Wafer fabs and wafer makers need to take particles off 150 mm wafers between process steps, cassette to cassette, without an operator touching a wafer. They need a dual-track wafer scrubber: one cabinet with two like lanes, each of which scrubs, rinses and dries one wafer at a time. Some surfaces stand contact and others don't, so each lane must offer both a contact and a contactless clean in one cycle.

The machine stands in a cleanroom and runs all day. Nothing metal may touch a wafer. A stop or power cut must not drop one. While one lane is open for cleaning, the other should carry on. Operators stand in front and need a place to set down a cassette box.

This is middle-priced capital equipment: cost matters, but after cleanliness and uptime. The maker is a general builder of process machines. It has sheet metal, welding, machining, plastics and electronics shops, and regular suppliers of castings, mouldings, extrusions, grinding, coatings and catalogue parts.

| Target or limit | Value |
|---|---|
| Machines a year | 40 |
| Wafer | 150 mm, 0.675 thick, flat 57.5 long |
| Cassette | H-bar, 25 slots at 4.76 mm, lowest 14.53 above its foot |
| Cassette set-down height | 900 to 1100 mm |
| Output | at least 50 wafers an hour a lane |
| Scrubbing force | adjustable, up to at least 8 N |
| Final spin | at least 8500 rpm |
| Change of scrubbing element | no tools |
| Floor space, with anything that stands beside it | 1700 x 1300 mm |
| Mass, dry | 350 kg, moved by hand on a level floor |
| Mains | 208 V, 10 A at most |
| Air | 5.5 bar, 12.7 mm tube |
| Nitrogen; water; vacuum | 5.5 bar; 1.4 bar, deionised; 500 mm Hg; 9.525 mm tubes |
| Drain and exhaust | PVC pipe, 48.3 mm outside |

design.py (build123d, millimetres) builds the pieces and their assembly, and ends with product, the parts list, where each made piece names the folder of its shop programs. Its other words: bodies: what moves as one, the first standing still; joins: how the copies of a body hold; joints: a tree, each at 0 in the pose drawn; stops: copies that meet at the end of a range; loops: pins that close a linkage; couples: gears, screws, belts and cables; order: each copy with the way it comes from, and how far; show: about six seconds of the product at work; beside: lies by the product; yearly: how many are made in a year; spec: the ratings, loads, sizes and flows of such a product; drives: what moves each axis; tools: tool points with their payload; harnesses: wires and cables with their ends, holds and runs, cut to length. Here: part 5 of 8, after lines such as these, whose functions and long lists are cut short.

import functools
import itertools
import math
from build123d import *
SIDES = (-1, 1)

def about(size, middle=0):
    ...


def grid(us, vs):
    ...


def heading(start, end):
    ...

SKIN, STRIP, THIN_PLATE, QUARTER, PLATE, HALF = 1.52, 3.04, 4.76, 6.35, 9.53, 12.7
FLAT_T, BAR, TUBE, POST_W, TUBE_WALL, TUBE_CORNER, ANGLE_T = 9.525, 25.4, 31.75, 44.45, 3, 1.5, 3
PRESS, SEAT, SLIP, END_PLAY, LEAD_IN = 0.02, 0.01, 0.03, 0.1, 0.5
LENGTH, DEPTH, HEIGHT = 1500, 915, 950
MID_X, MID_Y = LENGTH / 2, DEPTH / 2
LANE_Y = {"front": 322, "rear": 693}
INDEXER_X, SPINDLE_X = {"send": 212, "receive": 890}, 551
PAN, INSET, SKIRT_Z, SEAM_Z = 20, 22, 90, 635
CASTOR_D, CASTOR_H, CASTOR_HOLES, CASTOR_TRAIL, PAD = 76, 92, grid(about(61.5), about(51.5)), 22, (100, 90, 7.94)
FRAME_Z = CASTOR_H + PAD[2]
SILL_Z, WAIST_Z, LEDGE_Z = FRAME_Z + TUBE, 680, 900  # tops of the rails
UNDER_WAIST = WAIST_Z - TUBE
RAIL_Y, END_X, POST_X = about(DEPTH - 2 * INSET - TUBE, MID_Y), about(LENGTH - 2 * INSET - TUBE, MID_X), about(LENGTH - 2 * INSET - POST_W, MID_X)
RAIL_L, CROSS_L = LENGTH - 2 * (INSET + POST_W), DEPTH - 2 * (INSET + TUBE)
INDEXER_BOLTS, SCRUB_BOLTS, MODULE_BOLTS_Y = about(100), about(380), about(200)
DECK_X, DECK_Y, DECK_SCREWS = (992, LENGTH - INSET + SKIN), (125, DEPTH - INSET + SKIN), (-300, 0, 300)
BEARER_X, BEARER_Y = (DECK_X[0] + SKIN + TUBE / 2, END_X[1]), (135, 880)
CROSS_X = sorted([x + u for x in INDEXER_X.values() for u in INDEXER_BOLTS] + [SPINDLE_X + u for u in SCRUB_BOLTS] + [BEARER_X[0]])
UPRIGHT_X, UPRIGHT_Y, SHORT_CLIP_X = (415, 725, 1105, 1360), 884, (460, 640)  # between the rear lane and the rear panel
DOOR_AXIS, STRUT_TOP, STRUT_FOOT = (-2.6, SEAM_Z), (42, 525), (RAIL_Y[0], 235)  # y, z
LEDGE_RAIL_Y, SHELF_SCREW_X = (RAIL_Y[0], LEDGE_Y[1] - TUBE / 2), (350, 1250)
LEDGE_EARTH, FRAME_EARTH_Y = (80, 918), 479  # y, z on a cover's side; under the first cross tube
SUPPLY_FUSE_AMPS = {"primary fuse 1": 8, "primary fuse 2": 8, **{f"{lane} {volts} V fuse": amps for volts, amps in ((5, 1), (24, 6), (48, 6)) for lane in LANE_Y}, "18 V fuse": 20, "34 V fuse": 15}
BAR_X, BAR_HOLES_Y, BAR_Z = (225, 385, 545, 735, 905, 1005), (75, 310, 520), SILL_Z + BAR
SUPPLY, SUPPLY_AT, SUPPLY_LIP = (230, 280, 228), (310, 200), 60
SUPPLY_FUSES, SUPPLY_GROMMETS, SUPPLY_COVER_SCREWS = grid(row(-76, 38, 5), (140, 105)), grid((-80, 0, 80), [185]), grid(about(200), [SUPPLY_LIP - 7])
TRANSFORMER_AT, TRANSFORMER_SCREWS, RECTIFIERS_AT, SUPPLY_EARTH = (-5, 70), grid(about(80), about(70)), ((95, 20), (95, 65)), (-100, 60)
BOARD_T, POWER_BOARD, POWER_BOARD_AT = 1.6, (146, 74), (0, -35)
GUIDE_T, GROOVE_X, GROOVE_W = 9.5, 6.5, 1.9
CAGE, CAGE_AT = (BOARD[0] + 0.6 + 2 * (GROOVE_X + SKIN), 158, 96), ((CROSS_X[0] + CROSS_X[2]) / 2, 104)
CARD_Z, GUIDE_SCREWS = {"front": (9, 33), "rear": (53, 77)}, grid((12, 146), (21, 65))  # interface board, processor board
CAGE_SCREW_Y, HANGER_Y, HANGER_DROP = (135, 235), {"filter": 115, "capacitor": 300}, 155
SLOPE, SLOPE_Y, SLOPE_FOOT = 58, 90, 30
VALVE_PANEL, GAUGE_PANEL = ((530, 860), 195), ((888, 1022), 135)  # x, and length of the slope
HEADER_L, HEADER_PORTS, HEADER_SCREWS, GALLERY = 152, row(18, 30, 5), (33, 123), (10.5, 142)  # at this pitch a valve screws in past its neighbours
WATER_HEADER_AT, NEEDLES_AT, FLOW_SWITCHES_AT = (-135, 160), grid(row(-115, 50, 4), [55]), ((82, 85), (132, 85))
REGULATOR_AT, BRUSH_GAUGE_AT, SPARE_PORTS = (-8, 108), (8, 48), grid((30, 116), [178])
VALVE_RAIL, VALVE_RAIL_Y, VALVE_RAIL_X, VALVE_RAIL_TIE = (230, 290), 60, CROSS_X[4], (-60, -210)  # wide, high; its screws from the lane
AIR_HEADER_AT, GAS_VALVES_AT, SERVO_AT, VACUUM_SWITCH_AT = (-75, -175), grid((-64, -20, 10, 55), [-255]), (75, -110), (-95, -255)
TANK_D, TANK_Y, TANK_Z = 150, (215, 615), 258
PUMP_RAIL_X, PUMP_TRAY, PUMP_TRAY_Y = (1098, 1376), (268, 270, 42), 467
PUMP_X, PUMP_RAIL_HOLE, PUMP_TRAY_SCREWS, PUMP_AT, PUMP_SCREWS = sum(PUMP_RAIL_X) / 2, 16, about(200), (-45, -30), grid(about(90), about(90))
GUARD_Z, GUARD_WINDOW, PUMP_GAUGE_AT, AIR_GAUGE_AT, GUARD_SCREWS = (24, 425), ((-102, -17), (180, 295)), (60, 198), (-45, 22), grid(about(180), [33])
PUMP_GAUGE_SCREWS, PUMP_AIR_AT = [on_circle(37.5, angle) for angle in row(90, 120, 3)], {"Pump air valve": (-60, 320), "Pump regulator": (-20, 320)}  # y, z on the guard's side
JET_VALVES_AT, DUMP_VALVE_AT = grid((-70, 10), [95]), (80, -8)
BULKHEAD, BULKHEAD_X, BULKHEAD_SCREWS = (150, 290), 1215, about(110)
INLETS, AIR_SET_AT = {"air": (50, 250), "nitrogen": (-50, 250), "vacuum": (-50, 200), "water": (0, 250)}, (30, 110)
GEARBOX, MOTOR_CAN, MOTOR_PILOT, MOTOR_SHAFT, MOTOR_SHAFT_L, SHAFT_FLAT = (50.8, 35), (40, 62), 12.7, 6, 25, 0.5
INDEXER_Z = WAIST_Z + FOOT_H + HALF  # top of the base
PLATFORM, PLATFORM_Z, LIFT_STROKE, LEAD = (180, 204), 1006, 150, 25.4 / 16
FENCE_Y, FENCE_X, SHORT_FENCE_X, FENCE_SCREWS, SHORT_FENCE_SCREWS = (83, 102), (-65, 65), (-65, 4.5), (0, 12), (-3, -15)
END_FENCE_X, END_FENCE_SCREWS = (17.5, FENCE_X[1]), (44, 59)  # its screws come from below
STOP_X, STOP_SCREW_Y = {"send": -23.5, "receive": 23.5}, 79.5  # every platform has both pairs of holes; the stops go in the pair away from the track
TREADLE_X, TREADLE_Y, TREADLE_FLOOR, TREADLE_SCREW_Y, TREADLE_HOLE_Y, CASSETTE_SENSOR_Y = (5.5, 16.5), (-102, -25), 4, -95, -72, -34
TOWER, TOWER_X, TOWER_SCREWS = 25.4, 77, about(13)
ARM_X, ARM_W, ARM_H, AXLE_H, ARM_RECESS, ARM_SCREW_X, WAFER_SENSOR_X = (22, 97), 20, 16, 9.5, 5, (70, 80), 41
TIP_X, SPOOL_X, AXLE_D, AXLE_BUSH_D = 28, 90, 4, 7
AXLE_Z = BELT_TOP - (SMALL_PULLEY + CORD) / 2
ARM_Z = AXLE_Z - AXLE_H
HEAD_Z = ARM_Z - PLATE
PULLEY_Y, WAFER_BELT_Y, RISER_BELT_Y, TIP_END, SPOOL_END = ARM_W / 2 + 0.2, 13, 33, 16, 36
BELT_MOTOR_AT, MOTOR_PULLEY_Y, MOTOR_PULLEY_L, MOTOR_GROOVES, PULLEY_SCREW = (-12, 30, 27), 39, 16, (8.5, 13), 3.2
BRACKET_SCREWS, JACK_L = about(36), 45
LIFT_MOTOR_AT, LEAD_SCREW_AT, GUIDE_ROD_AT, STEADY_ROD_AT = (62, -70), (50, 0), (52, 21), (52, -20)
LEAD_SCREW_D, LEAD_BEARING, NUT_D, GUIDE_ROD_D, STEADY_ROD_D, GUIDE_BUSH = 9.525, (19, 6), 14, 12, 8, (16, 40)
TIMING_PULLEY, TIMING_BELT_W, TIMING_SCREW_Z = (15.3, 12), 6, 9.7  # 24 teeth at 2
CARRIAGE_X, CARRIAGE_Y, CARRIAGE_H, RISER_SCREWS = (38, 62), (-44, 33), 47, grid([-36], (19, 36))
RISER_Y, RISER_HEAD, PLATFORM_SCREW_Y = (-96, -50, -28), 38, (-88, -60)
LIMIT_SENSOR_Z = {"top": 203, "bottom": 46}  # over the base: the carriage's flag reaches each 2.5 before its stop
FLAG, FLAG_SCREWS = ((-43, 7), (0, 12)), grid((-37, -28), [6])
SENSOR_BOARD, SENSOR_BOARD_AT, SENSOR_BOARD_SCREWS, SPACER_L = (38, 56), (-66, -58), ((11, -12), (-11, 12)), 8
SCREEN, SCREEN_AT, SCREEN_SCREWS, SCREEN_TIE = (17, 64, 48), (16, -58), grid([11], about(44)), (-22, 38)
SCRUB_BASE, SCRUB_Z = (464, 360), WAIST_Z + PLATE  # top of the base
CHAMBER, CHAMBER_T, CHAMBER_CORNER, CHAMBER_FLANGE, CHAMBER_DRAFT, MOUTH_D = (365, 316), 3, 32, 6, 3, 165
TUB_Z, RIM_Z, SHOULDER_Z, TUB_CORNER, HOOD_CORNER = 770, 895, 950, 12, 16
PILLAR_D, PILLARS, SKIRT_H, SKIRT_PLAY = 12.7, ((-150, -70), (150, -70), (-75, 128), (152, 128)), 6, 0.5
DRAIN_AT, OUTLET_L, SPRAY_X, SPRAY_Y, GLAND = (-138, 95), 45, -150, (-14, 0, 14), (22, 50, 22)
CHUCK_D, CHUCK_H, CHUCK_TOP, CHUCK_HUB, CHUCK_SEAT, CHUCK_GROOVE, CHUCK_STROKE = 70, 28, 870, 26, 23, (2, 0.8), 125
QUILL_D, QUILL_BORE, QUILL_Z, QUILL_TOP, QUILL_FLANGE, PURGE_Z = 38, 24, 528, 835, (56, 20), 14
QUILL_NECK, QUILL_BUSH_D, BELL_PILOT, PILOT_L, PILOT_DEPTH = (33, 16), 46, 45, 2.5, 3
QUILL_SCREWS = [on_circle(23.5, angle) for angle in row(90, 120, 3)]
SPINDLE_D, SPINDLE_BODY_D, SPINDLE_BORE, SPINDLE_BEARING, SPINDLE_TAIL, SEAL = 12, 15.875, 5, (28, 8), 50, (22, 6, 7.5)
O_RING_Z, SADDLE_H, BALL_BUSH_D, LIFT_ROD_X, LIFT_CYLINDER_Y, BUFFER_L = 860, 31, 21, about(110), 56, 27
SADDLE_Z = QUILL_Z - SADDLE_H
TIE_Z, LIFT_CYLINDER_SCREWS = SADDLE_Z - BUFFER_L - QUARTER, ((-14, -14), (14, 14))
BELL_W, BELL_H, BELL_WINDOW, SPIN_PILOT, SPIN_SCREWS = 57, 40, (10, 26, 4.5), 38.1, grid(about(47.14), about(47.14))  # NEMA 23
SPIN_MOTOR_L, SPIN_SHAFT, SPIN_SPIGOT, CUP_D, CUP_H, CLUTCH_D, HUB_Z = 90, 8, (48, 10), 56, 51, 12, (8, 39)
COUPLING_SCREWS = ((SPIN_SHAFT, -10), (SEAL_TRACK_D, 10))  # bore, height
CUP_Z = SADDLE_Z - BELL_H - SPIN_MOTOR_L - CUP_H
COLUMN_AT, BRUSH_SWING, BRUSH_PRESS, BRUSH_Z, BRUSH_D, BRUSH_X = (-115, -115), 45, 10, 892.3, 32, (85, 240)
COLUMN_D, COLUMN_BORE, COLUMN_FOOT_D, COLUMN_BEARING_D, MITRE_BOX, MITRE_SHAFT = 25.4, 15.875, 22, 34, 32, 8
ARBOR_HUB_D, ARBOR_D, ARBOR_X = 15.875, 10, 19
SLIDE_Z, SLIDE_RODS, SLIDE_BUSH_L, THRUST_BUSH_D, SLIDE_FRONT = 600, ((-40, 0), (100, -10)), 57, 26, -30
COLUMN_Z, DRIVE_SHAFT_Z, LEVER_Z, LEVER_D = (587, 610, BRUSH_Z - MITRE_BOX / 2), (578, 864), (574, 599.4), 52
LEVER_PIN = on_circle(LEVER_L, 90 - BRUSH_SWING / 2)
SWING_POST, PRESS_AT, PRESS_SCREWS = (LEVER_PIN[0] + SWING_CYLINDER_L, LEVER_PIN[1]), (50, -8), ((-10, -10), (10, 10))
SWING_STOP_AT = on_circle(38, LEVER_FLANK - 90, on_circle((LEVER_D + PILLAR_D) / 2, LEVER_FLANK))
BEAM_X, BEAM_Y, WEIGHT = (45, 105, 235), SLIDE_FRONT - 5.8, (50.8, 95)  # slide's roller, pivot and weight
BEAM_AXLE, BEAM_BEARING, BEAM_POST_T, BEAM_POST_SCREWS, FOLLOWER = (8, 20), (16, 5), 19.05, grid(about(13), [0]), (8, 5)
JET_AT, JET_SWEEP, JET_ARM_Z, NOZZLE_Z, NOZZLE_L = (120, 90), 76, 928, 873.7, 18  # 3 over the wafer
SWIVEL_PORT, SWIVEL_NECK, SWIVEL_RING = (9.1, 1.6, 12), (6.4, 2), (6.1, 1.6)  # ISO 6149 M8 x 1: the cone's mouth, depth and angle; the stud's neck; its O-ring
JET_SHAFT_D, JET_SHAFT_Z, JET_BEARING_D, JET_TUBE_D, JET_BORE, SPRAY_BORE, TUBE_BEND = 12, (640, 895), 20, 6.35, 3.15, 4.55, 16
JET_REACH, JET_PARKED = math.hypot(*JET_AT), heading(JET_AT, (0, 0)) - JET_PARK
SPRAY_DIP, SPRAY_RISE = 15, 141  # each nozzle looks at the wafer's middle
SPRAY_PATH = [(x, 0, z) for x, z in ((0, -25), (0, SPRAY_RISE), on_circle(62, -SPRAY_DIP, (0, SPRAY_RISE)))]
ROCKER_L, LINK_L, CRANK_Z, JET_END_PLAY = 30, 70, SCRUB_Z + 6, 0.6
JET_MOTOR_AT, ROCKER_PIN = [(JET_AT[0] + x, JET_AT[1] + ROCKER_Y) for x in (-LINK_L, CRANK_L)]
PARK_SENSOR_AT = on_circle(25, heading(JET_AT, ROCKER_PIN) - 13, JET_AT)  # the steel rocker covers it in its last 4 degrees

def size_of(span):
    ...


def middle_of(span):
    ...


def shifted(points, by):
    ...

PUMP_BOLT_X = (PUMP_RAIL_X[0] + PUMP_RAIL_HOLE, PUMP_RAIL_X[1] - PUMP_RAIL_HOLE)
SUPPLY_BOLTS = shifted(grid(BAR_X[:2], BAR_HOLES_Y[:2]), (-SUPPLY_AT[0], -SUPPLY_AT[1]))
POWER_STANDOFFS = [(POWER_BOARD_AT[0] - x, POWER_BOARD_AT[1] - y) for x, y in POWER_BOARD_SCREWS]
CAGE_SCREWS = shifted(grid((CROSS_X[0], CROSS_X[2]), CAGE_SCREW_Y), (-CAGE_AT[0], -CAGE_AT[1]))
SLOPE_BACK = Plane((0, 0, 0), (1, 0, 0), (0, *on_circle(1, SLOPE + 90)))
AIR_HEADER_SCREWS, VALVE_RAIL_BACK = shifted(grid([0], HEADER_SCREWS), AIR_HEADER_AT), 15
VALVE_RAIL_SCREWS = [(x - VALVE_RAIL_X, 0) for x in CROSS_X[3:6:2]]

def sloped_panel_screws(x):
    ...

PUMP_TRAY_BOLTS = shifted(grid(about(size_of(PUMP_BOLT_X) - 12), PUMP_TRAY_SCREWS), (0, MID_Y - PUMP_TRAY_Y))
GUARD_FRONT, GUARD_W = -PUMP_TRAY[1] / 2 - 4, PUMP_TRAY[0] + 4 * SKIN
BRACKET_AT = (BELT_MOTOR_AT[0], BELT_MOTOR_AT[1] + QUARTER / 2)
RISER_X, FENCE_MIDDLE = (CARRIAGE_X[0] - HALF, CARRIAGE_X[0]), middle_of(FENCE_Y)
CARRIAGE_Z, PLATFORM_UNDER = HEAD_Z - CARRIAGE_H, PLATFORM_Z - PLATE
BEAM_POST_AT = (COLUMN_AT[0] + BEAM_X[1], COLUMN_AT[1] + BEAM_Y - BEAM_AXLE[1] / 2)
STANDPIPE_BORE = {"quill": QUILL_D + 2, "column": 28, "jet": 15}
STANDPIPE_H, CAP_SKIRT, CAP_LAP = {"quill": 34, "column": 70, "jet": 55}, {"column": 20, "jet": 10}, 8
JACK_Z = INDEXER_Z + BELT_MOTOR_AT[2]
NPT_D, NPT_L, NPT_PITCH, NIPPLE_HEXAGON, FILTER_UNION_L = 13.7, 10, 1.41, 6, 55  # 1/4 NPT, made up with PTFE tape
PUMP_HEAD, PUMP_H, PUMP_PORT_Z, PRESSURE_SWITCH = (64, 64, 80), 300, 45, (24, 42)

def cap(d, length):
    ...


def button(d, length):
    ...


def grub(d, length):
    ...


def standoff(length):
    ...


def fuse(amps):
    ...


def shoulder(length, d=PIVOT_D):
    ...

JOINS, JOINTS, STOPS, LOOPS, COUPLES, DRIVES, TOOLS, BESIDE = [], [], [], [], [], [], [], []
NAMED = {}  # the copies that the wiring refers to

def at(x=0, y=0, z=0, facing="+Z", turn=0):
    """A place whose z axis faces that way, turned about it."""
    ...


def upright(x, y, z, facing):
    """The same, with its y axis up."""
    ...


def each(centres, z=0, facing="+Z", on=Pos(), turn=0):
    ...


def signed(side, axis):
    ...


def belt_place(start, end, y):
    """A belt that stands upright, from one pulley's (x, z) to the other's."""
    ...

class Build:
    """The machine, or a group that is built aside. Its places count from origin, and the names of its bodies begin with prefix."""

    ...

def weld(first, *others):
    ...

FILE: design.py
def fit_frame(shop):
    """TIG welded in a jig, the two end frames first."""
    corners = grid(about(LENGTH - 2 * INSET - PAD[0], MID_X), about(DEPTH - 2 * INSET - PAD[1], MID_Y))
    ends = []
    for n, side in enumerate(SIDES):
        end = shop.aside(("left", "right")[n] + " end frame")
        sill = end.put("End rail", at(END_X[n], MID_Y, SILL_Z - TUBE / 2))
        posts = [end.put("Corner post", at(POST_X[n], y, FRAME_Z, turn=180 * n), way=signed(v, "Y"), weld=sill) for y, v in zip(RAIL_Y, SIDES)]
        waist = end.put("End rail", at(END_X[n], MID_Y, WAIST_Z - TUBE / 2), way=signed(side, "X"))
        weld(waist, *posts)
        end.put("Castor pad", *each(corners[2 * n:2 * n + 2], CASTOR_H), way="-Z", weld=posts)
        end.put("Strut boss", at(MID_X + side * RAIL_L / 2, *STRUT_FOOT, signed(-side, "X")), weld=posts[0])
        arm = end.put("Ledge arm", at(MID_X + side * (RAIL_L + TUBE) / 2, INSET + TUBE, LEDGE_Z - TUBE / 2), weld=posts[0])
        ends.append((end, posts, waist, arm))
    (left, left_posts, _, left_arm), (right, right_posts, right_waist, right_arm) = ends
    shop.mount(left)
    rails = [shop.put(piece, *each(grid([MID_X], ys), z - TUBE / 2), way="+X") for piece, ys, z in (("Sill rail", RAIL_Y, SILL_Z), ("Waist rail", RAIL_Y, WAIST_Z), ("Ledge rail", LEDGE_RAIL_Y, LEDGE_Z))]
    shop.mount(right, "+X")
    for rail, *posts in [*zip(rails[0], left_posts, right_posts), *zip(rails[1], left_posts, right_posts), (rails[2][0], left_posts[0], right_posts[0]), (rails[2][1], left_arm, right_arm)]:
        weld(rail, *posts)
    tubes = shop.put("Cross tube", *each(grid(CROSS_X, [MID_Y]), WAIST_Z - TUBE / 2), way="-Z")
    for tube in tubes:
        weld(tube, *rails[1])
    shop.put("Rear upright", *each(grid(UPRIGHT_X, [UPRIGHT_Y]), WAIST_Z), weld=rails[1][1])
    for bar in shop.put("Base bar", *each(grid(BAR_X, [MID_Y]), SILL_Z + BAR / 2), way="-Y", travel=DEPTH):
        weld(bar, *rails[0])
    for x, under in zip(BEARER_X, (tubes[-1], right_waist)):
        legs = shop.put("Deck leg", *each(grid([x], (270, 720)), WAIST_Z), travel=300, weld=under)
        weld(shop.put("Deck bearer", at(x, middle_of(DECK_Y), HEIGHT - SKIN - TUBE / 2)), *legs)
    for place in each(corners[:2], CASTOR_H) + each(corners[2:], CASTOR_H, turn=180):
        shop.unit(("Castor fork", place, None), ("Castor wheel", place, None), way="-Z")
        shop.put(cap(8, 10), *each(CASTOR_HOLES, -3, "-Z", place))
    shop.put("Pump rail", at(PUMP_RAIL_X[0], MID_Y, SILL_Z), at(PUMP_RAIL_X[1], MID_Y, SILL_Z, turn=180), way="-Y", travel=DEPTH)
    shop.put(button(6, 10), *each(grid(PUMP_BOLT_X, RAIL_Y), SILL_Z + ANGLE_T))
    shop.keep(frame_earth=shop.earth_screw(5, 8, at(CROSS_X[0], FRAME_EARTH_Y, UNDER_WAIST, "-Z")))


def fit_supply(shop):
    box = Build(origin=Pos(*SUPPLY_AT, BAR_Z), name="supply")
    front, back = about(SUPPLY[1])
    chassis = box.put("Supply chassis", at())
    box.put(standoff(10), *each(POWER_STANDOFFS), way="back", press=chassis)
    box.put("Clinch nut", *each([SUPPLY_EARTH], SKIN), travel=250, press=chassis)
    box.keep(supply_earth=box.earth_screw(4, 6, at(*SUPPLY_EARTH, SKIN + 2)))
    box.from_behind("Transformer", each([TRANSFORMER_AT], SKIN), screws=TRANSFORMER_SCREWS)
    box.from_behind("Rectifier", each(RECTIFIERS_AT, SKIN), screws=[(0, 0)])
    box.put("Distribution board", at(*POWER_BOARD_AT, 10, turn=180), travel=250)
    box.put(button(3, 6), *each(POWER_STANDOFFS, 10 + BOARD_T))
    for (name, amps), (x, z) in zip(SUPPLY_FUSE_AMPS.items(), SUPPLY_FUSES):
        NAMED[name] = box.put(fuse(amps), at(x, front, z, "-Y"), snap=chassis)
    box.put("Grommet", *[at(x, back - SKIN, z, "+Y") for x, z in SUPPLY_GROMMETS], snap=chassis)
    shop.mount(box, "-Y", 400)
    for side, bolts in zip(SIDES, (SUPPLY_BOLTS[:2], SUPPLY_BOLTS[2:])):
        shop.put(button(5, 8), *each(bolts, SKIN, on=box.origin), way=[[0, 0, SUPPLY_LIP + 12], [100 * side, 0, 0]])


def close_supply(shop):
    origin = Pos(*SUPPLY_AT, BAR_Z)
    shop.put("Supply cover", origin, way="-Y", travel=400)
    for side in SIDES:
        shop.put(button(3, 6), *[origin * at(side * (SUPPLY[0] / 2 + SKIN), y, z, signed(side, "X")) for y, z in SUPPLY_COVER_SCREWS], travel=10)


def fit_card_cage(shop):
    cage = Build(origin=Pos(*CAGE_AT, UNDER_WAIST - CAGE[2]), name="card cage")
    wall, middle = CAGE[0] / 2, middle_of([z for _, z in GUIDE_SCREWS[:2]])
    cage.put("Card cage", at())
    cage.put("Card guide", Pos(SKIN - wall, 0, middle), Pos(wall - SKIN, 0, middle) * Rot(0, 180, 0), way="-Y", travel=170)
    for side in SIDES:
        cage.put(button(4, 10), *[at(side * wall, y, z, signed(side, "X")) for y, z in GUIDE_SCREWS[2:]])
    for heights in CARD_Z.values():
        for piece, z in zip(("Interface board", "Processor board"), heights):
            cage.put(piece, at(0, 0.2 - SKIN, z - GROOVE_W / 2), way="-Y", travel=170)
    cage.put("Card cage front", at(), way="-Y")
    for side in SIDES:
        cage.put(button(4, 10), *[at(side * (wall + SKIN), y, z, signed(side, "X")) for y, z in GUIDE_SCREWS[:2]])
    shop.mount(cage, "-Y", 300)
    shop.put(button(5, 8), *each(CAGE_SCREWS, CAGE[2] - SKIN, "-Z", cage.origin), travel=15)
    for piece, x, y in (("Capacitor", CROSS_X[2], HANGER_Y["capacitor"]), ("Line filter", CROSS_X[3], HANGER_Y["filter"])):
        hung = Build(origin=Pos(x, y, UNDER_WAIST), name=f"hung {piece.lower()}")
        hung.put("Hanger", at())
        hung.from_behind(piece, [at(0, 36 - STRIP, -HANGER_DROP, "-Y")], STRIP)
        shop.mount(hung, "+Y", DEPTH)
        shop.put(button(5, 8), *each(grid([0], (0, 20)), -STRIP, "-Z", hung.origin), travel=15)


def fit_header(group, kind, place, pieces):
    """pieces: what goes into each of its ports."""
    group.from_behind(f"{kind} header", [place], screws=grid([0], HEADER_SCREWS))
    group.keep(header_inlet=group.put(f"{kind} header inlet", place * at(0, 0, 20, "-Y"), travel=12),
               header_valves=[group.put(piece, seat) for piece, seat in zip(pieces, each(grid([0], HEADER_PORTS), TUBE, on=place))])


def fit_valve_rail(shop, lane):
    rail = Build(lane, Pos(VALVE_RAIL_X, LANE_Y[lane] + VALVE_RAIL_Y, UNDER_WAIST), f"{lane} valve rail")
    face = at(0, VALVE_RAIL_BACK - SKIN, 0, "-Y")
    sheet = rail.put("Valve rail", at())
    fit_header(rail, "Air", face * Pos(*AIR_HEADER_AT), ["Air valve", "Pilot valve", *["Air valve"] * 3])
    rail.keep(valve_rail=sheet, gas_valves=[rail.from_behind(piece, [place]) for piece, place in zip(["Vacuum valve", *["Gas valve"] * 3], each(GAS_VALVES_AT, on=face))],
              servo=rail.from_behind("Servo drive", each([SERVO_AT], on=face)), vacuum_switch=rail.from_behind("Vacuum switch", each([VACUUM_SWITCH_AT], on=face)))
    shop.mount(rail, "+Y", DEPTH)
    shop.put(button(5, 8), *each(VALVE_RAIL_SCREWS, -SKIN, "-Z", rail.origin), travel=15)


def fit_sloped_panels(shop):
    face = SLOPE_BACK.location * Pos(0, 0, SKIN)
    water, brush = [Build(origin=Pos(middle_of(x), SLOPE_Y, BAR_Z), name=name) for name, (x, _) in (("water panel", VALVE_PANEL), ("brush pressure panel", GAUGE_PANEL))]
    water.put("Valve panel", at())
    fit_header(water, "Water", face * at(*WATER_HEADER_AT, turn=-90), [*["Water valve"] * 4, "Push-in fitting"])
    water.panel_parts("Needle valve", each(NEEDLES_AT, on=face))
    water.from_behind("Flow switch", each(FLOW_SWITCHES_AT, on=face))
    brush.put("Gauge panel", at())
    brush.panel_parts("Brush regulator", each([REGULATOR_AT], on=face), "Large")
    brush.panel_parts("Small gauge", each([BRUSH_GAUGE_AT], on=face))
    for group, (x, _) in ((water, VALVE_PANEL), (brush, GAUGE_PANEL)):
        shop.mount(group, "-Y", 250)
        shop.put(button(5, 8), *each(sloped_panel_screws(x), SKIN, on=group.origin), travel=12)


def fit_pump_and_inlets(shop):
    shop.put("Vacuum tank", at(middle_of(BAR_X[4:]), middle_of(TANK_Y), TANK_Z), way="-Y", travel=650)
    shop.put(button(5, 8), *each(grid(BAR_X[4:], BAR_HOLES_Y[1:]), BAR_Z + 3), travel=12)
    pump = Build(origin=Pos(PUMP_X, PUMP_TRAY_Y, SILL_Z + ANGLE_T), name="pump")
    pump.put("Pump tray", at())
    pump.from_behind("Jet pump", each([PUMP_AT], SKIN), screws=PUMP_SCREWS)
    pump.put("Pressure switch", at(PUMP_AT[0] - PUMP_HEAD[0] / 2, PUMP_AT[1], SKIN + PUMP_PORT_Z, "-X"), way=[[-NPT_L, 0, 0], [0, 0, 30], [-60, 0, 0]])
    pump.from_behind("Jet valve", each(JET_VALVES_AT, SKIN))
    pump.from_behind("Dump valve", each([DUMP_VALVE_AT], SKIN))
    shop.mount(pump, [[0, 0, 40], [0, -650, 0]])
    shop.put(button(5, 8), *each(PUMP_TRAY_BOLTS, SKIN, on=pump.origin), way=[[0, 0, 80], [0, -600, 0]])
    guard = pump.aside("pump guard")
    front = guard.put("Pump guard", at())
    guard.put("Pump guard side", *each(grid(about(PUMP_TRAY[0] + SKIN), [0])), way="+Y", travel=220, weld=front)  # spot welds
    guard.put("Pump gauge", dial := at(PUMP_GAUGE_AT[0], GUARD_FRONT, PUMP_GAUGE_AT[1], "-Y"))
    guard.put(button(3, 6), *each(PUMP_GAUGE_SCREWS, 2, on=dial))
    for piece, (y, z) in PUMP_AIR_AT.items():
        guard.from_behind(piece, [upright(-PUMP_TRAY[0] / 2 - SKIN, y, z, "-X")])
    guard.panel_parts("Air gauge", [at(AIR_GAUGE_AT[0], GUARD_FRONT + AIR_GAUGE_AT[1], GUARD_Z[1])])
    shop.mount(guard, "-Y", 650)
    for side in SIDES:
        shop.put(button(3, 6), *[pump.origin * at(side * (PUMP_TRAY[0] / 2 + SKIN), y, z, signed(side, "X")) for y, z in GUARD_SCREWS], travel=10)
    inlets = Build(origin=Pos(BULKHEAD_X, RAIL_Y[1], SILL_Z), name="inlets")
    inlets.put("Bulkhead", at())
    for name, (x, z) in INLETS.items():
        NAMED[f"{name} union"] = inlets.panel_parts({"air": "Air inlet union", "water": "Inlet union"}.get(name, "Gas inlet union"), [at(x, TUBE / 2, z, "+Y")], "Large", STRIP)
    inlets.from_behind("Air set", [at(AIR_SET_AT[0], TUBE / 2 - STRIP, AIR_SET_AT[1], "-Y")], STRIP)
    shop.mount(inlets, "+Y", 100)
    shop.put(button(5, 8), *each(grid(BULKHEAD_SCREWS, [0]), STRIP, on=inlets.origin), way=[[0, 0, 12], [0, -80, 0], [0, 0, -100]])


def fit_platform(indexer, end):
    top = indexer.aside("platform", "lift")
    treadle_x, riser_x = middle_of(TREADLE_X), middle_of(RISER_X)
    platform = top.put("Cassette platform", at(z=PLATFORM_UNDER))
    top.put("Cassette treadle", at(treadle_x, 0, PLATFORM_UNDER + TREADLE_FLOOR))
    top.put(button(3, 8), at(treadle_x, TREADLE_SCREW_Y, PLATFORM_UNDER, "-Z"))
    top.put(grub(6, 6), at(treadle_x, CASSETTE_SENSOR_Y, PLATFORM_Z + 4))
    sensor = top.put("Proximity sensor", at(treadle_x, CASSETTE_SENSOR_Y, PLATFORM_UNDER + TREADLE_FLOOR), way="back")
    for piece, y, screws in (("Cassette fence", FENCE_MIDDLE, FENCE_SCREWS), ("Short fence", -FENCE_MIDDLE, SHORT_FENCE_SCREWS)):
        top.put(piece, at(0, y, PLATFORM_Z))
        top.put(cap(3, 12), *each(grid(screws, [y]), PLATFORM_Z + QUARTER - 3))
    top.put("End fence", at(0, -FENCE_MIDDLE, PLATFORM_Z))
    top.put(button(3, 16), *each(grid(END_FENCE_SCREWS, [-FENCE_MIDDLE]), PLATFORM_UNDER, "-Z"))
    stops = [at(STOP_X[end], side * STOP_SCREW_Y, PLATFORM_Z, turn=90 - 90 * side) for side in SIDES]
    top.put("Cassette stop", *stops)
    top.put(button(3, 12), *[stop * Pos(0, 0, 6) for stop in stops])
    top.put("Carriage riser", at(riser_x, 0, CARRIAGE_Z), way="-Z")
    top.put(cap(4, 45), *each(grid([riser_x], PLATFORM_SCREW_Y), PLATFORM_UNDER - RISER_HEAD, "-Z"))
    indexer.mount(top, "+Z", 100)
    screws = indexer.put(cap(5, 20), *[at(RISER_X[0], y, CARRIAGE_Z + z, "-X") for y, z in RISER_SCREWS], body="lift")
    indexer.keep(cassette_sensor=sensor, last_screw=screws[-1])
    TOOLS.append({"on": platform, "at": indexer.point(0, 0, PLATFORM_Z), "payload_kg": 1.2})


def fit_indexer_belts(indexer):
    """The motor turns a jack pulley at the foot of each tower; from there a belt rises to the spool, which turns the two wafer belts."""
    motor_x, face_y, _ = BELT_MOTOR_AT
    drive = indexer.aside("belt drive")
    drive.put("Motor bracket", at(*BRACKET_AT, JACK_Z))
    motor = drive.gear_motor("Belt", at(motor_x, face_y, JACK_Z, "+Y"), "belts", QUARTER, button(4, 12))
    driver = drive.put("Motor pulley", at(motor_x, MOTOR_PULLEY_Y, JACK_Z, "+Y"), body="belts")
    drive.put(grub(3, 5), at(motor_x + MOTOR_SHAFT / 2 - SHAFT_FLAT + 5, MOTOR_PULLEY_Y + PULLEY_SCREW, JACK_Z, "+X"), body="belts")
    indexer.mount(drive, "+Y", 200)
    indexer.put(button(4, 20), *each(shifted(grid(BRACKET_SCREWS, [0]), BRACKET_AT), INDEXER_Z - HALF, "-Z"))
    indexer.joint("hinge", "belts", None, (motor_x, face_y, JACK_Z), "+Y")
    indexer.drive("belts", motor, 0.8, 1.6, 600)
    indexer.keep(belt_motor=motor[0])
    for side, hand, groove in zip(SIDES, ("left", "right"), MOTOR_GROOVES):
        group, wheels = indexer.aside(f"{hand} arm"), {}
        arm = group.put("Belt arm", at(z=ARM_Z, turn=90 - 90 * side))
        group.put("Axle bush", *[at(side * x, -ARM_W / 2, AXLE_Z, "+Y") for x in (TIP_X, SPOOL_X)], press=arm)
        if side < 0:
            indexer.keep(wafer_sensor=group.put("Wafer sensor", at(-WAFER_SENSOR_X, 0, ARM_Z + ARM_H - 1), way="back"))
        for name, piece, x, half in (("spool", "Belt spool", SPOOL_X, 35), ("tip", "Tip pulley", TIP_X, TIP_END)):
            axle = group.put(f"{name.title()} axle", at(side * x, -half, AXLE_Z, "+Y"), body=f"{hand} {name}")
            wheels[name] = [group.put(piece, at(side * x, v * PULLEY_Y, AXLE_Z, signed(v, "Y")), body=f"{hand} {name}", press=axle) for v in SIDES]
            indexer.joint("hinge", f"{hand} {name}", None, (side * x, 0, AXLE_Z), "+Y")
        belts = group.put("Wafer belt", *[belt_place((side * TIP_X, AXLE_Z), (side * SPOOL_X, AXLE_Z), y) for y in about(2 * WAFER_BELT_Y)], way=None)
        indexer.mount(group)
        indexer.put(cap(4, 20 if side < 0 else 30), *each(grid([side * x for x in ARM_SCREW_X], [0]), ARM_Z + ARM_H - ARM_RECESS))
        jack = indexer.put("Jack pulley", at(side * TOWER_X, TOWER / 2 + 2 * END_PLAY, JACK_Z, "+Y"), body=f"{hand} jack", travel=110)
        indexer.put(shoulder(JACK_L), at(side * TOWER_X, TOWER / 2 + JACK_L, JACK_Z, "+Y"), travel=110)
        low = indexer.put(f"{hand.title()} jack belt", belt_place((motor_x, JACK_Z), (side * TOWER_X, JACK_Z), MOTOR_PULLEY_Y + groove), way=None)
        rising = indexer.put("Riser belt", belt_place((side * TOWER_X, JACK_Z), (side * SPOOL_X, AXLE_Z), RISER_BELT_Y), way=None)
        indexer.joint("hinge", f"{hand} jack", None, (side * TOWER_X, RISER_BELT_Y, JACK_Z), "+Y")
        indexer.couple(f"{hand} jack", "belts", (jack, driver), belt=low)
        indexer.couple(f"{hand} spool", f"{hand} jack", (wheels["spool"][1], jack), belt=rising)
        indexer.couple(f"{hand} tip", f"{hand} spool", (wheels["tip"][0], wheels["spool"][0]), belt=belts[0])


def fit_indexer(shop, lane, end):
    indexer = Build(f"{lane} {end}", Pos(INDEXER_X[end], LANE_Y[lane], 0))
    under = INDEXER_Z - HALF

    def bearing(group, z, seat, way):
        outer, inner = group.unit(("Lead bearing outer", at(*LEAD_SCREW_AT, z), None), ("Lead bearing inner", at(*LEAD_SCREW_AT, z), "lead screw"), way=way)
        JOINS.append([outer, seat, "press"])
        return inner

    base = indexer.put("Indexer base", at(z=INDEXER_Z))
    lower = bearing(indexer, INDEXER_Z - LEAD_BEARING[1], base, "+Z")
    guide = indexer.put("Guide rod", at(*GUIDE_ROD_AT, under), press=base)
    indexer.put("Steady rod", at(*STEADY_ROD_AT, under), press=base)
    stop = indexer.put("Stop sleeve", at(*GUIDE_ROD_AT, INDEXER_Z), travel=270, press=guide)
    carriage = indexer.aside("carriage", "lift")
    nut_block = carriage.put("Elevator carriage", at(z=CARRIAGE_Z))
    carriage.put("Guide bush", at(*GUIDE_ROD_AT, CARRIAGE_Z + (CARRIAGE_H - GUIDE_BUSH[1]) / 2), press=nut_block)
    carriage.put("Limit flag", at(CARRIAGE_X[1], 0, CARRIAGE_Z), way="+X")
    carriage.put(button(3, 8), *[at(CARRIAGE_X[1] + SKIN, y, CARRIAGE_Z + z, "+X") for y, z in FLAG_SCREWS])
    screw, nut = carriage.unit(("Lead screw", at(*LEAD_SCREW_AT, INDEXER_Z), "lead screw"), ("Lead nut", at(*LEAD_SCREW_AT, CARRIAGE_Z), None), way="-Z")
    indexer.mount(carriage, "+Z", 300)
    towers = [indexer.put("Belt tower", at(-TOWER_X, 0, INDEXER_Z, turn=180), travel=270), indexer.put("Lift tower", at(TOWER_X, 0, INDEXER_Z), travel=270)]
    indexer.put(cap(5, 20), *each(grid(about(2 * TOWER_X), TOWER_SCREWS), under, "-Z"))
    head = indexer.aside("head")
    head_plate = head.put("Head plate", at(z=HEAD_Z))
    JOINS.extend([inner, screw, "press"] for inner in (lower, bearing(head, HEAD_Z, head_plate, "-Z")))
    indexer.mount(head)
    fit_indexer_belts(indexer)
    motor = indexer.gear_motor("Lift", at(*LIFT_MOTOR_AT, INDEXER_Z, "-Z"), "lift motor", HALF, button(4, 20), flat=90)
    pulley_z = under - 0.5 - TIMING_PULLEY[1]
    pulleys = []
    for centre, turn, body, tip in ((LIFT_MOTOR_AT, -90, "lift motor", MOTOR_SHAFT / 2 - SHAFT_FLAT), (LEAD_SCREW_AT, 0, "lead screw", MOTOR_SHAFT / 2)):
        pulleys.append(indexer.put("Timing pulley", place := at(*centre, pulley_z, turn=turn), way="-Z", body=body))
        indexer.put(grub(3, 5), place * at(tip + 5, 0, TIMING_SCREW_Z, "+X"), body=body)
    belt = indexer.put("Timing belt", at(*LEAD_SCREW_AT, pulley_z + 1.25, turn=heading(LEAD_SCREW_AT, LIFT_MOTOR_AT)), way=None)
    limits = indexer.put("Limit sensor", *[at(TOWER_X - TOWER / 2, 0, INDEXER_Z + z, "-X") for z in LIMIT_SENSOR_Z.values()], way="back")
    screen = indexer.put("Wire screen", at(*SCREEN_AT, INDEXER_Z), way="-Y", travel=100)
    indexer.put(button(4, 8), *each(shifted(SCREEN_SCREWS, SCREEN_AT), INDEXER_Z + SKIN))
    posts, board_z = shifted(SENSOR_BOARD_SCREWS, SENSOR_BOARD_AT), INDEXER_Z + SPACER_L
    indexer.put("Board spacer", *each(posts, INDEXER_Z))
    board = indexer.put("Sensor board", at(*SENSOR_BOARD_AT, board_z))
    indexer.put("Board spacer", *each(posts, board_z + BOARD_T))
    indexer.put("Sensor board cover", at(*SENSOR_BOARD_AT, board_z + BOARD_T + SPACER_L))
    indexer.put(cap(3, 25), *each(posts, board_z + BOARD_T + SPACER_L + 2))
    fit_platform(indexer, end)
    indexer.keep(base=base, towers=towers, lift_motor=motor[0], limits=limits, board=board, screen=screen, group=indexer)

    indexer.joint("slide", "lift", None, (*GUIDE_ROD_AT, CARRIAGE_Z + CARRIAGE_H / 2), "+Z", range=[-LIFT_STROKE, 0])
    indexer.stops("lift", (-LIFT_STROKE, nut_block, stop), (0, nut_block, head_plate))
    indexer.joint("hinge", "lead screw", None, (*LEAD_SCREW_AT, INDEXER_Z), "+Z")
    indexer.joint("hinge", "lift motor", None, (*LIFT_MOTOR_AT, INDEXER_Z), "+Z")
    indexer.couple("lead screw", "lift", (screw, nut), ratio=-360 / LEAD, unit=True)
    indexer.couple("lift motor", "lead screw", pulleys, belt=belt)
    indexer.drive("lift", motor, 200, 400, 8)  # the screw locks itself

    shop.put("Indexer foot", *each(grid([0], MODULE_BOLTS_Y), WAIST_Z, on=indexer.origin), travel=350)
    shop.mount(indexer, "+Z", 350)
    shop.put(cap(6, 50), *each(grid(INDEXER_BOLTS, MODULE_BOLTS_Y), INDEXER_Z, on=indexer.origin), travel=55)

def fit_spindle(module):
    """The fast motor drives the spindle directly. The slow one hangs under it, and drives through a roller clutch that the fast one overruns."""
    lift, quill = module.aside("spindle lift", "chuck lift"), module.aside("quill", "chuck lift")
    motor_z, width = SADDLE_Z - BELL_H, SPINDLE_BEARING[1]
    tube = quill.put("Quill", at(z=QUILL_Z))
    races = [quill.unit(("Spindle bearing outer", at(z=QUILL_Z), None), ("Spindle bearing inner", at(z=QUILL_Z), "spin"), way="-Z")]
    spindle = quill.put("Spindle", at(z=QUILL_Z), body="spin", travel=380)
    races.append(quill.unit(("Spindle bearing outer", at(z=QUILL_TOP - width), None), ("Spindle bearing inner", at(z=QUILL_TOP - width), "spin")))
    JOINS.extend([[races[1][0], tube, "press"], *[[inner, spindle, "press"] for _, inner in races]])  # the lower outer ring slides, on the wave spring
    quill.put(grub(6, 6), at(z=QUILL_Z - SPINDLE_TAIL, facing="-Z"), body="spin")
    saddle = lift.put("Saddle", at(z=SADDLE_Z))
    lift.put("Ball bush", *each(grid(LIFT_ROD_X, [0]), SADDLE_Z + 0.5), press=saddle)
    lift.put("Lip seal", at(z=QUILL_Z - PILOT_DEPTH - SEAL[2]), press=saddle)
    lift.put("Lip seal", at(z=SADDLE_Z + PILOT_DEPTH + SEAL[2], facing="-Z"), press=saddle)
    lift.put("Wave spring", at(z=QUILL_Z - PILOT_DEPTH))
    lift.mount(quill)
    lift.put(cap(4, 30), *each(QUILL_SCREWS, QUILL_Z + QUILL_FLANGE[1]))
    ports = lift.put("Push-in elbow", at(0, -32, SADDLE_Z + SADDLE_H / 2, "-Y", -75)), lift.put("Purge throttle", at(0, -QUILL_FLANGE[0] / 2, QUILL_Z + PURGE_Z, "-Y", -55))
    coupling_z = QUILL_Z - SPINDLE_TAIL - 1
    lift.put("Spindle coupling", at(z=coupling_z), way="-Z", body="spin")
    lift.put("Motor bell", at(z=motor_z), way="-Z")
    fast = lift.unit(("Spin motor", at(z=motor_z), None), ("Spin motor shaft", at(z=motor_z), "spin"), way="-Z")
    lift.put(grub(4, 6), *[at(bore / 2 + 6, 0, coupling_z + z, "+X") for bore, z in COUPLING_SCREWS], body="spin")
    lift.put(cap(4, 55), *each(SPIN_SCREWS, motor_z - 5, "-Z"), travel=170)
    clutch = module.aside("clutch", "chuck lift")
    clutch.put("Clutch cup", at(z=CUP_Z))
    slow = clutch.gear_motor("Scrub", at(z=CUP_Z), "scrub", THIN_PLATE, button(4, 12))
    hub = clutch.put("Clutch hub", at(z=CUP_Z + HUB_Z[0]), body="scrub")
    clutch.put(grub(4, 6), at(MOTOR_SHAFT / 2 - SHAFT_FLAT + 6, 0, CUP_Z + HUB_Z[0] + 8, "+X"), body="scrub")
    clutch.put("Roller clutch", at(z=CUP_Z + HUB_Z[1] - 12), body="scrub", press=hub)
    lift.mount(clutch, "-Z")
    for place in (at(SPIN_SPIGOT[0] / 2 + 5, 0, 0, "+X"), at(0, SPIN_SPIGOT[0] / 2 + 5, 0, "+Y")):
        lift.put(grub(4, 5), Pos(0, 0, CUP_Z + CUP_H - SPIN_SPIGOT[1] / 2) * place)

    rods = module.put("Lift rod", *each(grid(LIFT_ROD_X, [0]), WAIST_Z), way="-Z")
    module.put(button(6, 20), *each(grid(LIFT_ROD_X, [0]), SCRUB_Z))
    upper = module.put("Lift buffer", *each(grid(LIFT_ROD_X, [0]), WAIST_Z - BUFFER_L), way="-Z", travel=220, press=rods)
    module.mount(lift, "-Z", 420)
    lower = module.put("Lift buffer", *each(grid(LIFT_ROD_X, [0]), SADDLE_Z - BUFFER_L), way="-Z", travel=300, press=rods)
    jack = module.aside("lift cylinder")
    tie = jack.put("Tie plate", at(z=TIE_Z))
    cylinder = jack.unit(("Lift cylinder", at(0, LIFT_CYLINDER_Y, TIE_Z), None), ("Lift cylinder rod", at(0, LIFT_CYLINDER_Y, TIE_Z), "chuck lift"), way="-Z")
    jack.put(button(4, 12), *each(shifted(LIFT_CYLINDER_SCREWS, (0, LIFT_CYLINDER_Y)), TIE_Z + QUARTER))
    module.mount(jack, "-Z", 300)
    module.put(button(6, 16), *each(grid(LIFT_ROD_X, [0]), TIE_Z, "-Z"))
    module.put(cap(5, 40), at(0, LIFT_CYLINDER_Y, QUILL_Z), body="chuck lift", travel=45)

    module.joint("slide", "chuck lift", None, (LIFT_ROD_X[0], 0, SADDLE_Z + SADDLE_H / 2), "+Z", range=[0, CHUCK_STROKE])
    module.stops("chuck lift", (0, saddle, lower[0]), (CHUCK_STROKE, saddle, upper[0]))
    module.drive("chuck lift", cylinder, 240, 270, 100)
    module.joint("hinge", "spin", "chuck lift", (0, 0, QUILL_TOP - width / 2), "+Z")
    module.joint("hinge", "scrub", "chuck lift", (0, 0, CUP_Z), "+Z")
    module.drive("spin", fast, 0.25, 0.6, 6 * 9500)
    module.drive("scrub", slow, 0.15, 0.3, 6 * 1990)
    module.keep(spin_motor=fast[0], scrub_motor=slow[0], lift_cylinder=cylinder[0], spindle_ports=ports, tie_plate=tie, saddle=saddle)
    return spindle


def fit_brush_slide(module, base):
    """The counterweight lifts the slide with 6 N to spare. In the short cylinder 0.3 bar brings the brush down, and 0.75 bar presses it on with 9 N.
    Slide, roller and pivot all run on balls or needles, so the couples on them cost 0.6 N of friction in all."""
    column = Pos(*COLUMN_AT)
    beam_z, eye_z = SLIDE_Z + PLATE / 2, LEVER_Z[0]
    module.put("Column bearing", column * at(z=SCRUB_Z), press=base)
    module.put("Slide rod", *each(SLIDE_RODS, WAIST_Z, on=column), way="-Z")
    module.put(button(6, 20), *each(SLIDE_RODS, SCRUB_Z, on=column))
    place = column * at(*PRESS_AT, SCRUB_Z, "-Z", -90)
    cylinder = module.unit(("Press cylinder", place, None), ("Press cylinder rod", place, "brush press"), travel=100)
    module.put(button(4, 16), *each(PRESS_SCREWS, PLATE, on=place))
    group = module.aside("brush slide", "brush press")
    slide = group.put("Brush slide", column * at(z=SLIDE_Z))
    group.put("Slide ball bush", *each(SLIDE_RODS, SLIDE_Z - 5, on=column), press=slide)
    group.put("Thrust bush", column * at(z=COLUMN_Z[1] - 10.5), press=slide)
    group.put("Cylinder post", column * at(*SWING_POST, eye_z), way="-Z")
    group.put(button(4, 16), column * at(*SWING_POST, SLIDE_Z + PLATE))
    module.keep(swing_stop=group.put("Swing stop", column * at(*SWING_STOP_AT, eye_z), way="-Z"))
    group.put("Washer", column * at(*SWING_STOP_AT, SLIDE_Z + PLATE))
    group.put(cap(4, 20), column * at(*SWING_STOP_AT, SLIDE_Z + PLATE + 1))
    module.mount(group, "-Z")
    module.put(button(4, 16), column * at(*PRESS_AT, SLIDE_Z, "-Z"), body="brush press")
    balance = module.aside("balance")
    post = balance.put("Beam post", pivot := at(*BEAM_POST_AT, beam_z))
    seats = [pivot * at(0, side * (BEAM_POST_T / 2 - BEAM_BEARING[1]), 0, signed(side, "Y")) for side in SIDES]
    races = [balance.unit(("Beam bearing outer", seat, None), ("Beam bearing inner", seat, "beam"), way=seat) for seat in seats]
    axle = balance.put(shoulder(BEAM_AXLE[1], BEAM_AXLE[0]), pivot * at(0, -BEAM_AXLE[1] / 2, 0, "-Y"), body="beam")
    JOINS.extend([race, other, "press"] for pair in races for race, other in zip(pair, (post, axle)))
    balance.put("Balance beam", column * at(BEAM_X[1], BEAM_Y, beam_z), way="+Y", body="beam")
    balance.put("Counterweight", column * at(BEAM_X[2], BEAM_Y + THIN_PLATE, beam_z, "+Y"), body="beam")
    balance.put(button(6, 16), column * at(BEAM_X[2], BEAM_Y, beam_z, "-Y"), body="beam")
    module.mount(balance, "-Y", 120)
    module.put(cap(5, 20), *each(shifted(BEAM_POST_SCREWS, BEAM_POST_AT), SCRUB_Z))
    module.put("Cam follower", column * at(BEAM_X[0], SLIDE_FRONT, beam_z, "-Y"), body="brush press")
    x, y = COLUMN_AT
    module.joint("slide", "brush press", None, (x + SLIDE_RODS[0][0], y, beam_z), "-Z", range=[0, BRUSH_PRESS])
    module.stops("brush press", (0, *cylinder[::-1]), (BRUSH_PRESS, *cylinder[::-1]))
    module.drive("brush press", cylinder, 18, 20, 20)  # at the regulator's 1 bar
    module.joint("hinge", "beam", None, (*BEAM_POST_AT, beam_z), "+Y")
    module.loop("beam", "brush press", (x + BEAM_X[0], y + BEAM_Y + 2, beam_z), "Y", type="slot", along=[1, 0, 0])
    module.keep(press_cylinder=cylinder[0])


def fit_brush(module):
    column, (x, y) = Pos(*COLUMN_AT), COLUMN_AT
    head, foot = module.aside("brush head", "brush swing"), module.aside("brush drive", "brush swing")
    top, flat, eye_z = column * at(z=BRUSH_Z), MOTOR_SHAFT / 2 - SHAFT_FLAT, LEVER_Z[0] - 4
    _, gear_in, gear_out = head.unit(("Mitre gearbox", top, None), ("Mitre input", top, "brush motor"), ("Mitre output", top, "brush"))
    head.put("Brush drive shaft", column * at(z=DRIVE_SHAFT_Z[0], turn=-90), way="-Z", body="brush motor")
    head.put(grub(3, 4), column * at(0, -flat - 4, DRIVE_SHAFT_Z[1] - 4, "-Y"), body="brush motor")
    tube = head.put("Brush column", column * at(z=COLUMN_Z[0]), way="-Z", travel=310)
    head.put("Column cap", column * at(z=TUB_Z + STANDPIPE_H["column"] - CAP_LAP), way="-Z", travel=310, press=tube)
    head.put(grub(4, 5), column * at(0, (COLUMN_BORE - 0.075) / 2 + 5, COLUMN_Z[2] - 5, "+Y"))
    head.put("Brush arbor", top * at(ARBOR_X, facing="+X"), body="brush")
    head.put("Thumb screw", top * at(ARBOR_X + 8, 0, MITRE_SHAFT / 2 - SHAFT_FLAT + 8), body="brush")  # slackened, it lets arbor and brush slide 15 off the gearbox and lift out
    head.put("Brush", top * at(BRUSH_X[0], facing="+X"), body="brush", travel=165)
    head.put("Clamp knob", top * at(BRUSH_X[1], facing="+X"), body="brush")
    module.mount(head, "+Z", 330)
    arm = foot.put("Swing lever", column * at(z=LEVER_Z[0]))
    motor = foot.gear_motor("Brush", column * at(z=LEVER_Z[0]), "brush motor", size_of(LEVER_Z) - 7, cap(4, 25), flat=-90)
    module.mount(foot, "-Z", 400)
    module.put(grub(6, 12), column * at(0, -COLUMN_FOOT_D / 2 - 12, LEVER_Z[1] - 6, "-Y"), body="brush swing")
    module.put(grub(3, 4), column * at(0, -flat - 4, DRIVE_SHAFT_Z[0] + 4, "-Y"), body="brush motor", travel=70)
    place = column * at(*SWING_POST, eye_z)
    cylinder = module.unit(("Swing cylinder", place, "swing cylinder"), ("Swing cylinder rod", place, "swing rod"), way="-Z", travel=380)
    module.put(shoulder(8), column * at(*SWING_POST, eye_z - 4, "-Z"), body="brush press")
    module.put(shoulder(8), column * at(*LEVER_PIN, eye_z - 4, "-Z"), body="brush swing")
    post, lever_pin = [(x + u, y + v, eye_z) for u, v in (SWING_POST, LEVER_PIN)]
    module.joint("hinge", "brush swing", "brush press", (x, y, SLIDE_Z + 5), "+Z", range=[0, BRUSH_SWING])
    module.stops("brush swing", (BRUSH_SWING, arm, NAMED[module.body("swing stop")]))
    module.joint("hinge", "swing cylinder", "brush press", post, "+Z")
    module.joint("slide", "swing rod", "swing cylinder", (post[0] - 80, *post[1:]), "-X")
    module.loop("swing rod", "brush swing", lever_pin, "Z")
    module.drive("brush swing", cylinder, 3.9, 5, 45)
    module.joint("hinge", "brush", "brush swing", (x + 10, y, BRUSH_Z), "+X")
    module.joint("hinge", "brush motor", "brush swing", (x, y, LEVER_Z[0]), "+Z")
    module.couple("brush motor", "brush", (gear_in, gear_out), ratio=1, unit=True)
    module.drive("brush", motor, 0.22, 0.45, 6 * 600)
    module.keep(brush_motor=motor[0], swing_cylinder=cylinder[0])


def fit_chamber_and_jet(module, base):
    """A crank and link rock the jet's arm across the whole wafer; it parks at the crank's dead centre."""
    link_z, screw_z, rocker_angle = CRANK_Z + PLATE, CRANK_Z + PLATE / 2, heading(JET_AT, ROCKER_PIN)
    module.put("Jet bearing", at(*JET_AT, SCRUB_Z), press=base)
    sensor = module.put("Park sensor", at(*PARK_SENSOR_AT, CRANK_Z - 1), way="back")
    motor = module.gear_motor("Jet", at(*JET_MOTOR_AT, WAIST_Z), "jet", PLATE, button(4, 16), flat=180)
    module.put("Jet crank", at(*JET_MOTOR_AT, CRANK_Z), body="jet")
    module.put(grub(4, 6), Pos(*JET_MOTOR_AT) * at(SHAFT_FLAT - MOTOR_SHAFT / 2 - 6, 0, screw_z, "-X"), body="jet", travel=12)
    module.put("Jet rocker", at(*JET_AT, CRANK_Z, turn=rocker_angle), body="jet arm")
    module.put("Jet link", at(ROCKER_PIN[0] - LINK_L, ROCKER_PIN[1], link_z + END_PLAY), body="jet link")
    module.put(shoulder(5), at(ROCKER_PIN[0] - LINK_L, ROCKER_PIN[1], link_z + 5), body="jet")
    module.put(shoulder(5), at(*ROCKER_PIN, link_z + 5), body="jet arm")
    module.put("Pillar", *each(PILLARS, SCRUB_Z))
    module.put(cap(5, 20), *each(PILLARS, WAIST_Z, "-Z"), travel=25)

    chamber = module.aside("tub")  # hot-gas welds
    tub = chamber.put("Chamber tub", at(z=RIM_Z))
    for name, centre in zip(STANDPIPE_BORE, ((0, 0), COLUMN_AT, JET_AT)):
        chamber.put(f"{name.title()} standpipe", at(*centre, TUB_Z), travel=140, weld=tub)
    outlet = chamber.put("Drain outlet", at(*DRAIN_AT, TUB_Z), way="-Z", weld=tub)
    gland = chamber.put("Spray gland", at(SPRAY_X, 0, TUB_Z + CHAMBER_T), travel=140, weld=tub)
    sprays = chamber.put("Spray tube", *each(grid([SPRAY_X], SPRAY_Y), TUB_Z), travel=160, press=gland)
    chamber.put("Fan nozzle", *[at(SPRAY_X + SPRAY_PATH[2][0], y, TUB_Z + SPRAY_PATH[2][2], "+X") * Rot(0, SPRAY_DIP, 0) for y in SPRAY_Y], travel=15, press=sprays)
    unions = chamber.put("Spray union", *each(grid([SPRAY_X], SPRAY_Y), TUB_Z + SPRAY_PATH[0][2]), way="-Z", crimp=sprays)
    coupling = chamber.put("Drain coupling", at(*DRAIN_AT, TUB_Z - OUTLET_L - 1), way="-Z", press=outlet)
    module.mount(chamber, "+Z", 180)
    module.put("Sealing screw", *each(PILLARS, TUB_Z + CHAMBER_T), travel=140)

    arm, swing = module.aside("jet arm", "jet arm"), at(*JET_AT, turn=JET_PARKED)
    stem = arm.put("Jet shaft", swing * at(z=JET_SHAFT_Z[0]))
    tube = arm.put("Jet tube", swing * at(z=JET_ARM_Z), weld=stem)
    arm.put("Jet nozzle", swing * at(JET_REACH, 0, NOZZLE_Z), way="-Z", crimp=tube)
    arm.put("Jet cap", swing * at(z=TUB_Z + STANDPIPE_H["jet"] - CAP_LAP), way="-Z", travel=210, press=stem)
    module.mount(arm, "+Z", 280)
    module.put(grub(4, 6), at(*JET_AT, screw_z, turn=rocker_angle) * at(-JET_SHAFT_D / 2 - 6, facing="-X"), body="jet arm", travel=12)
    feed = module.aside("swivel", "jet arm")  # tightened to 10 N m
    swivel = feed.put("Jet swivel", at(*JET_AT, JET_SHAFT_Z[0], "-Z"))
    feed.put("Swivel O-ring", at(*JET_AT, JET_SHAFT_Z[0] + SWIVEL_RING[1] / 2), snap=swivel)
    module.mount(feed, "-Z")
    module.joint("hinge", "jet", None, (*JET_MOTOR_AT, WAIST_Z), "+Z")
    module.joint("hinge", "jet link", "jet", (ROCKER_PIN[0] - LINK_L, ROCKER_PIN[1], link_z + 2), "+Z")
    module.joint("hinge", "jet arm", None, (*JET_AT, WAIST_Z), "+Z")
    module.loop("jet link", "jet arm", (*ROCKER_PIN, link_z + 2), "Z")
    module.drive("jet", motor, 0.8, 1.6, 6 * 99)
    module.keep(tub=tub, jet_motor=motor[0], jet_sensor=sensor, jet_swivel=swivel, sprays=unions, drain_coupling=coupling)
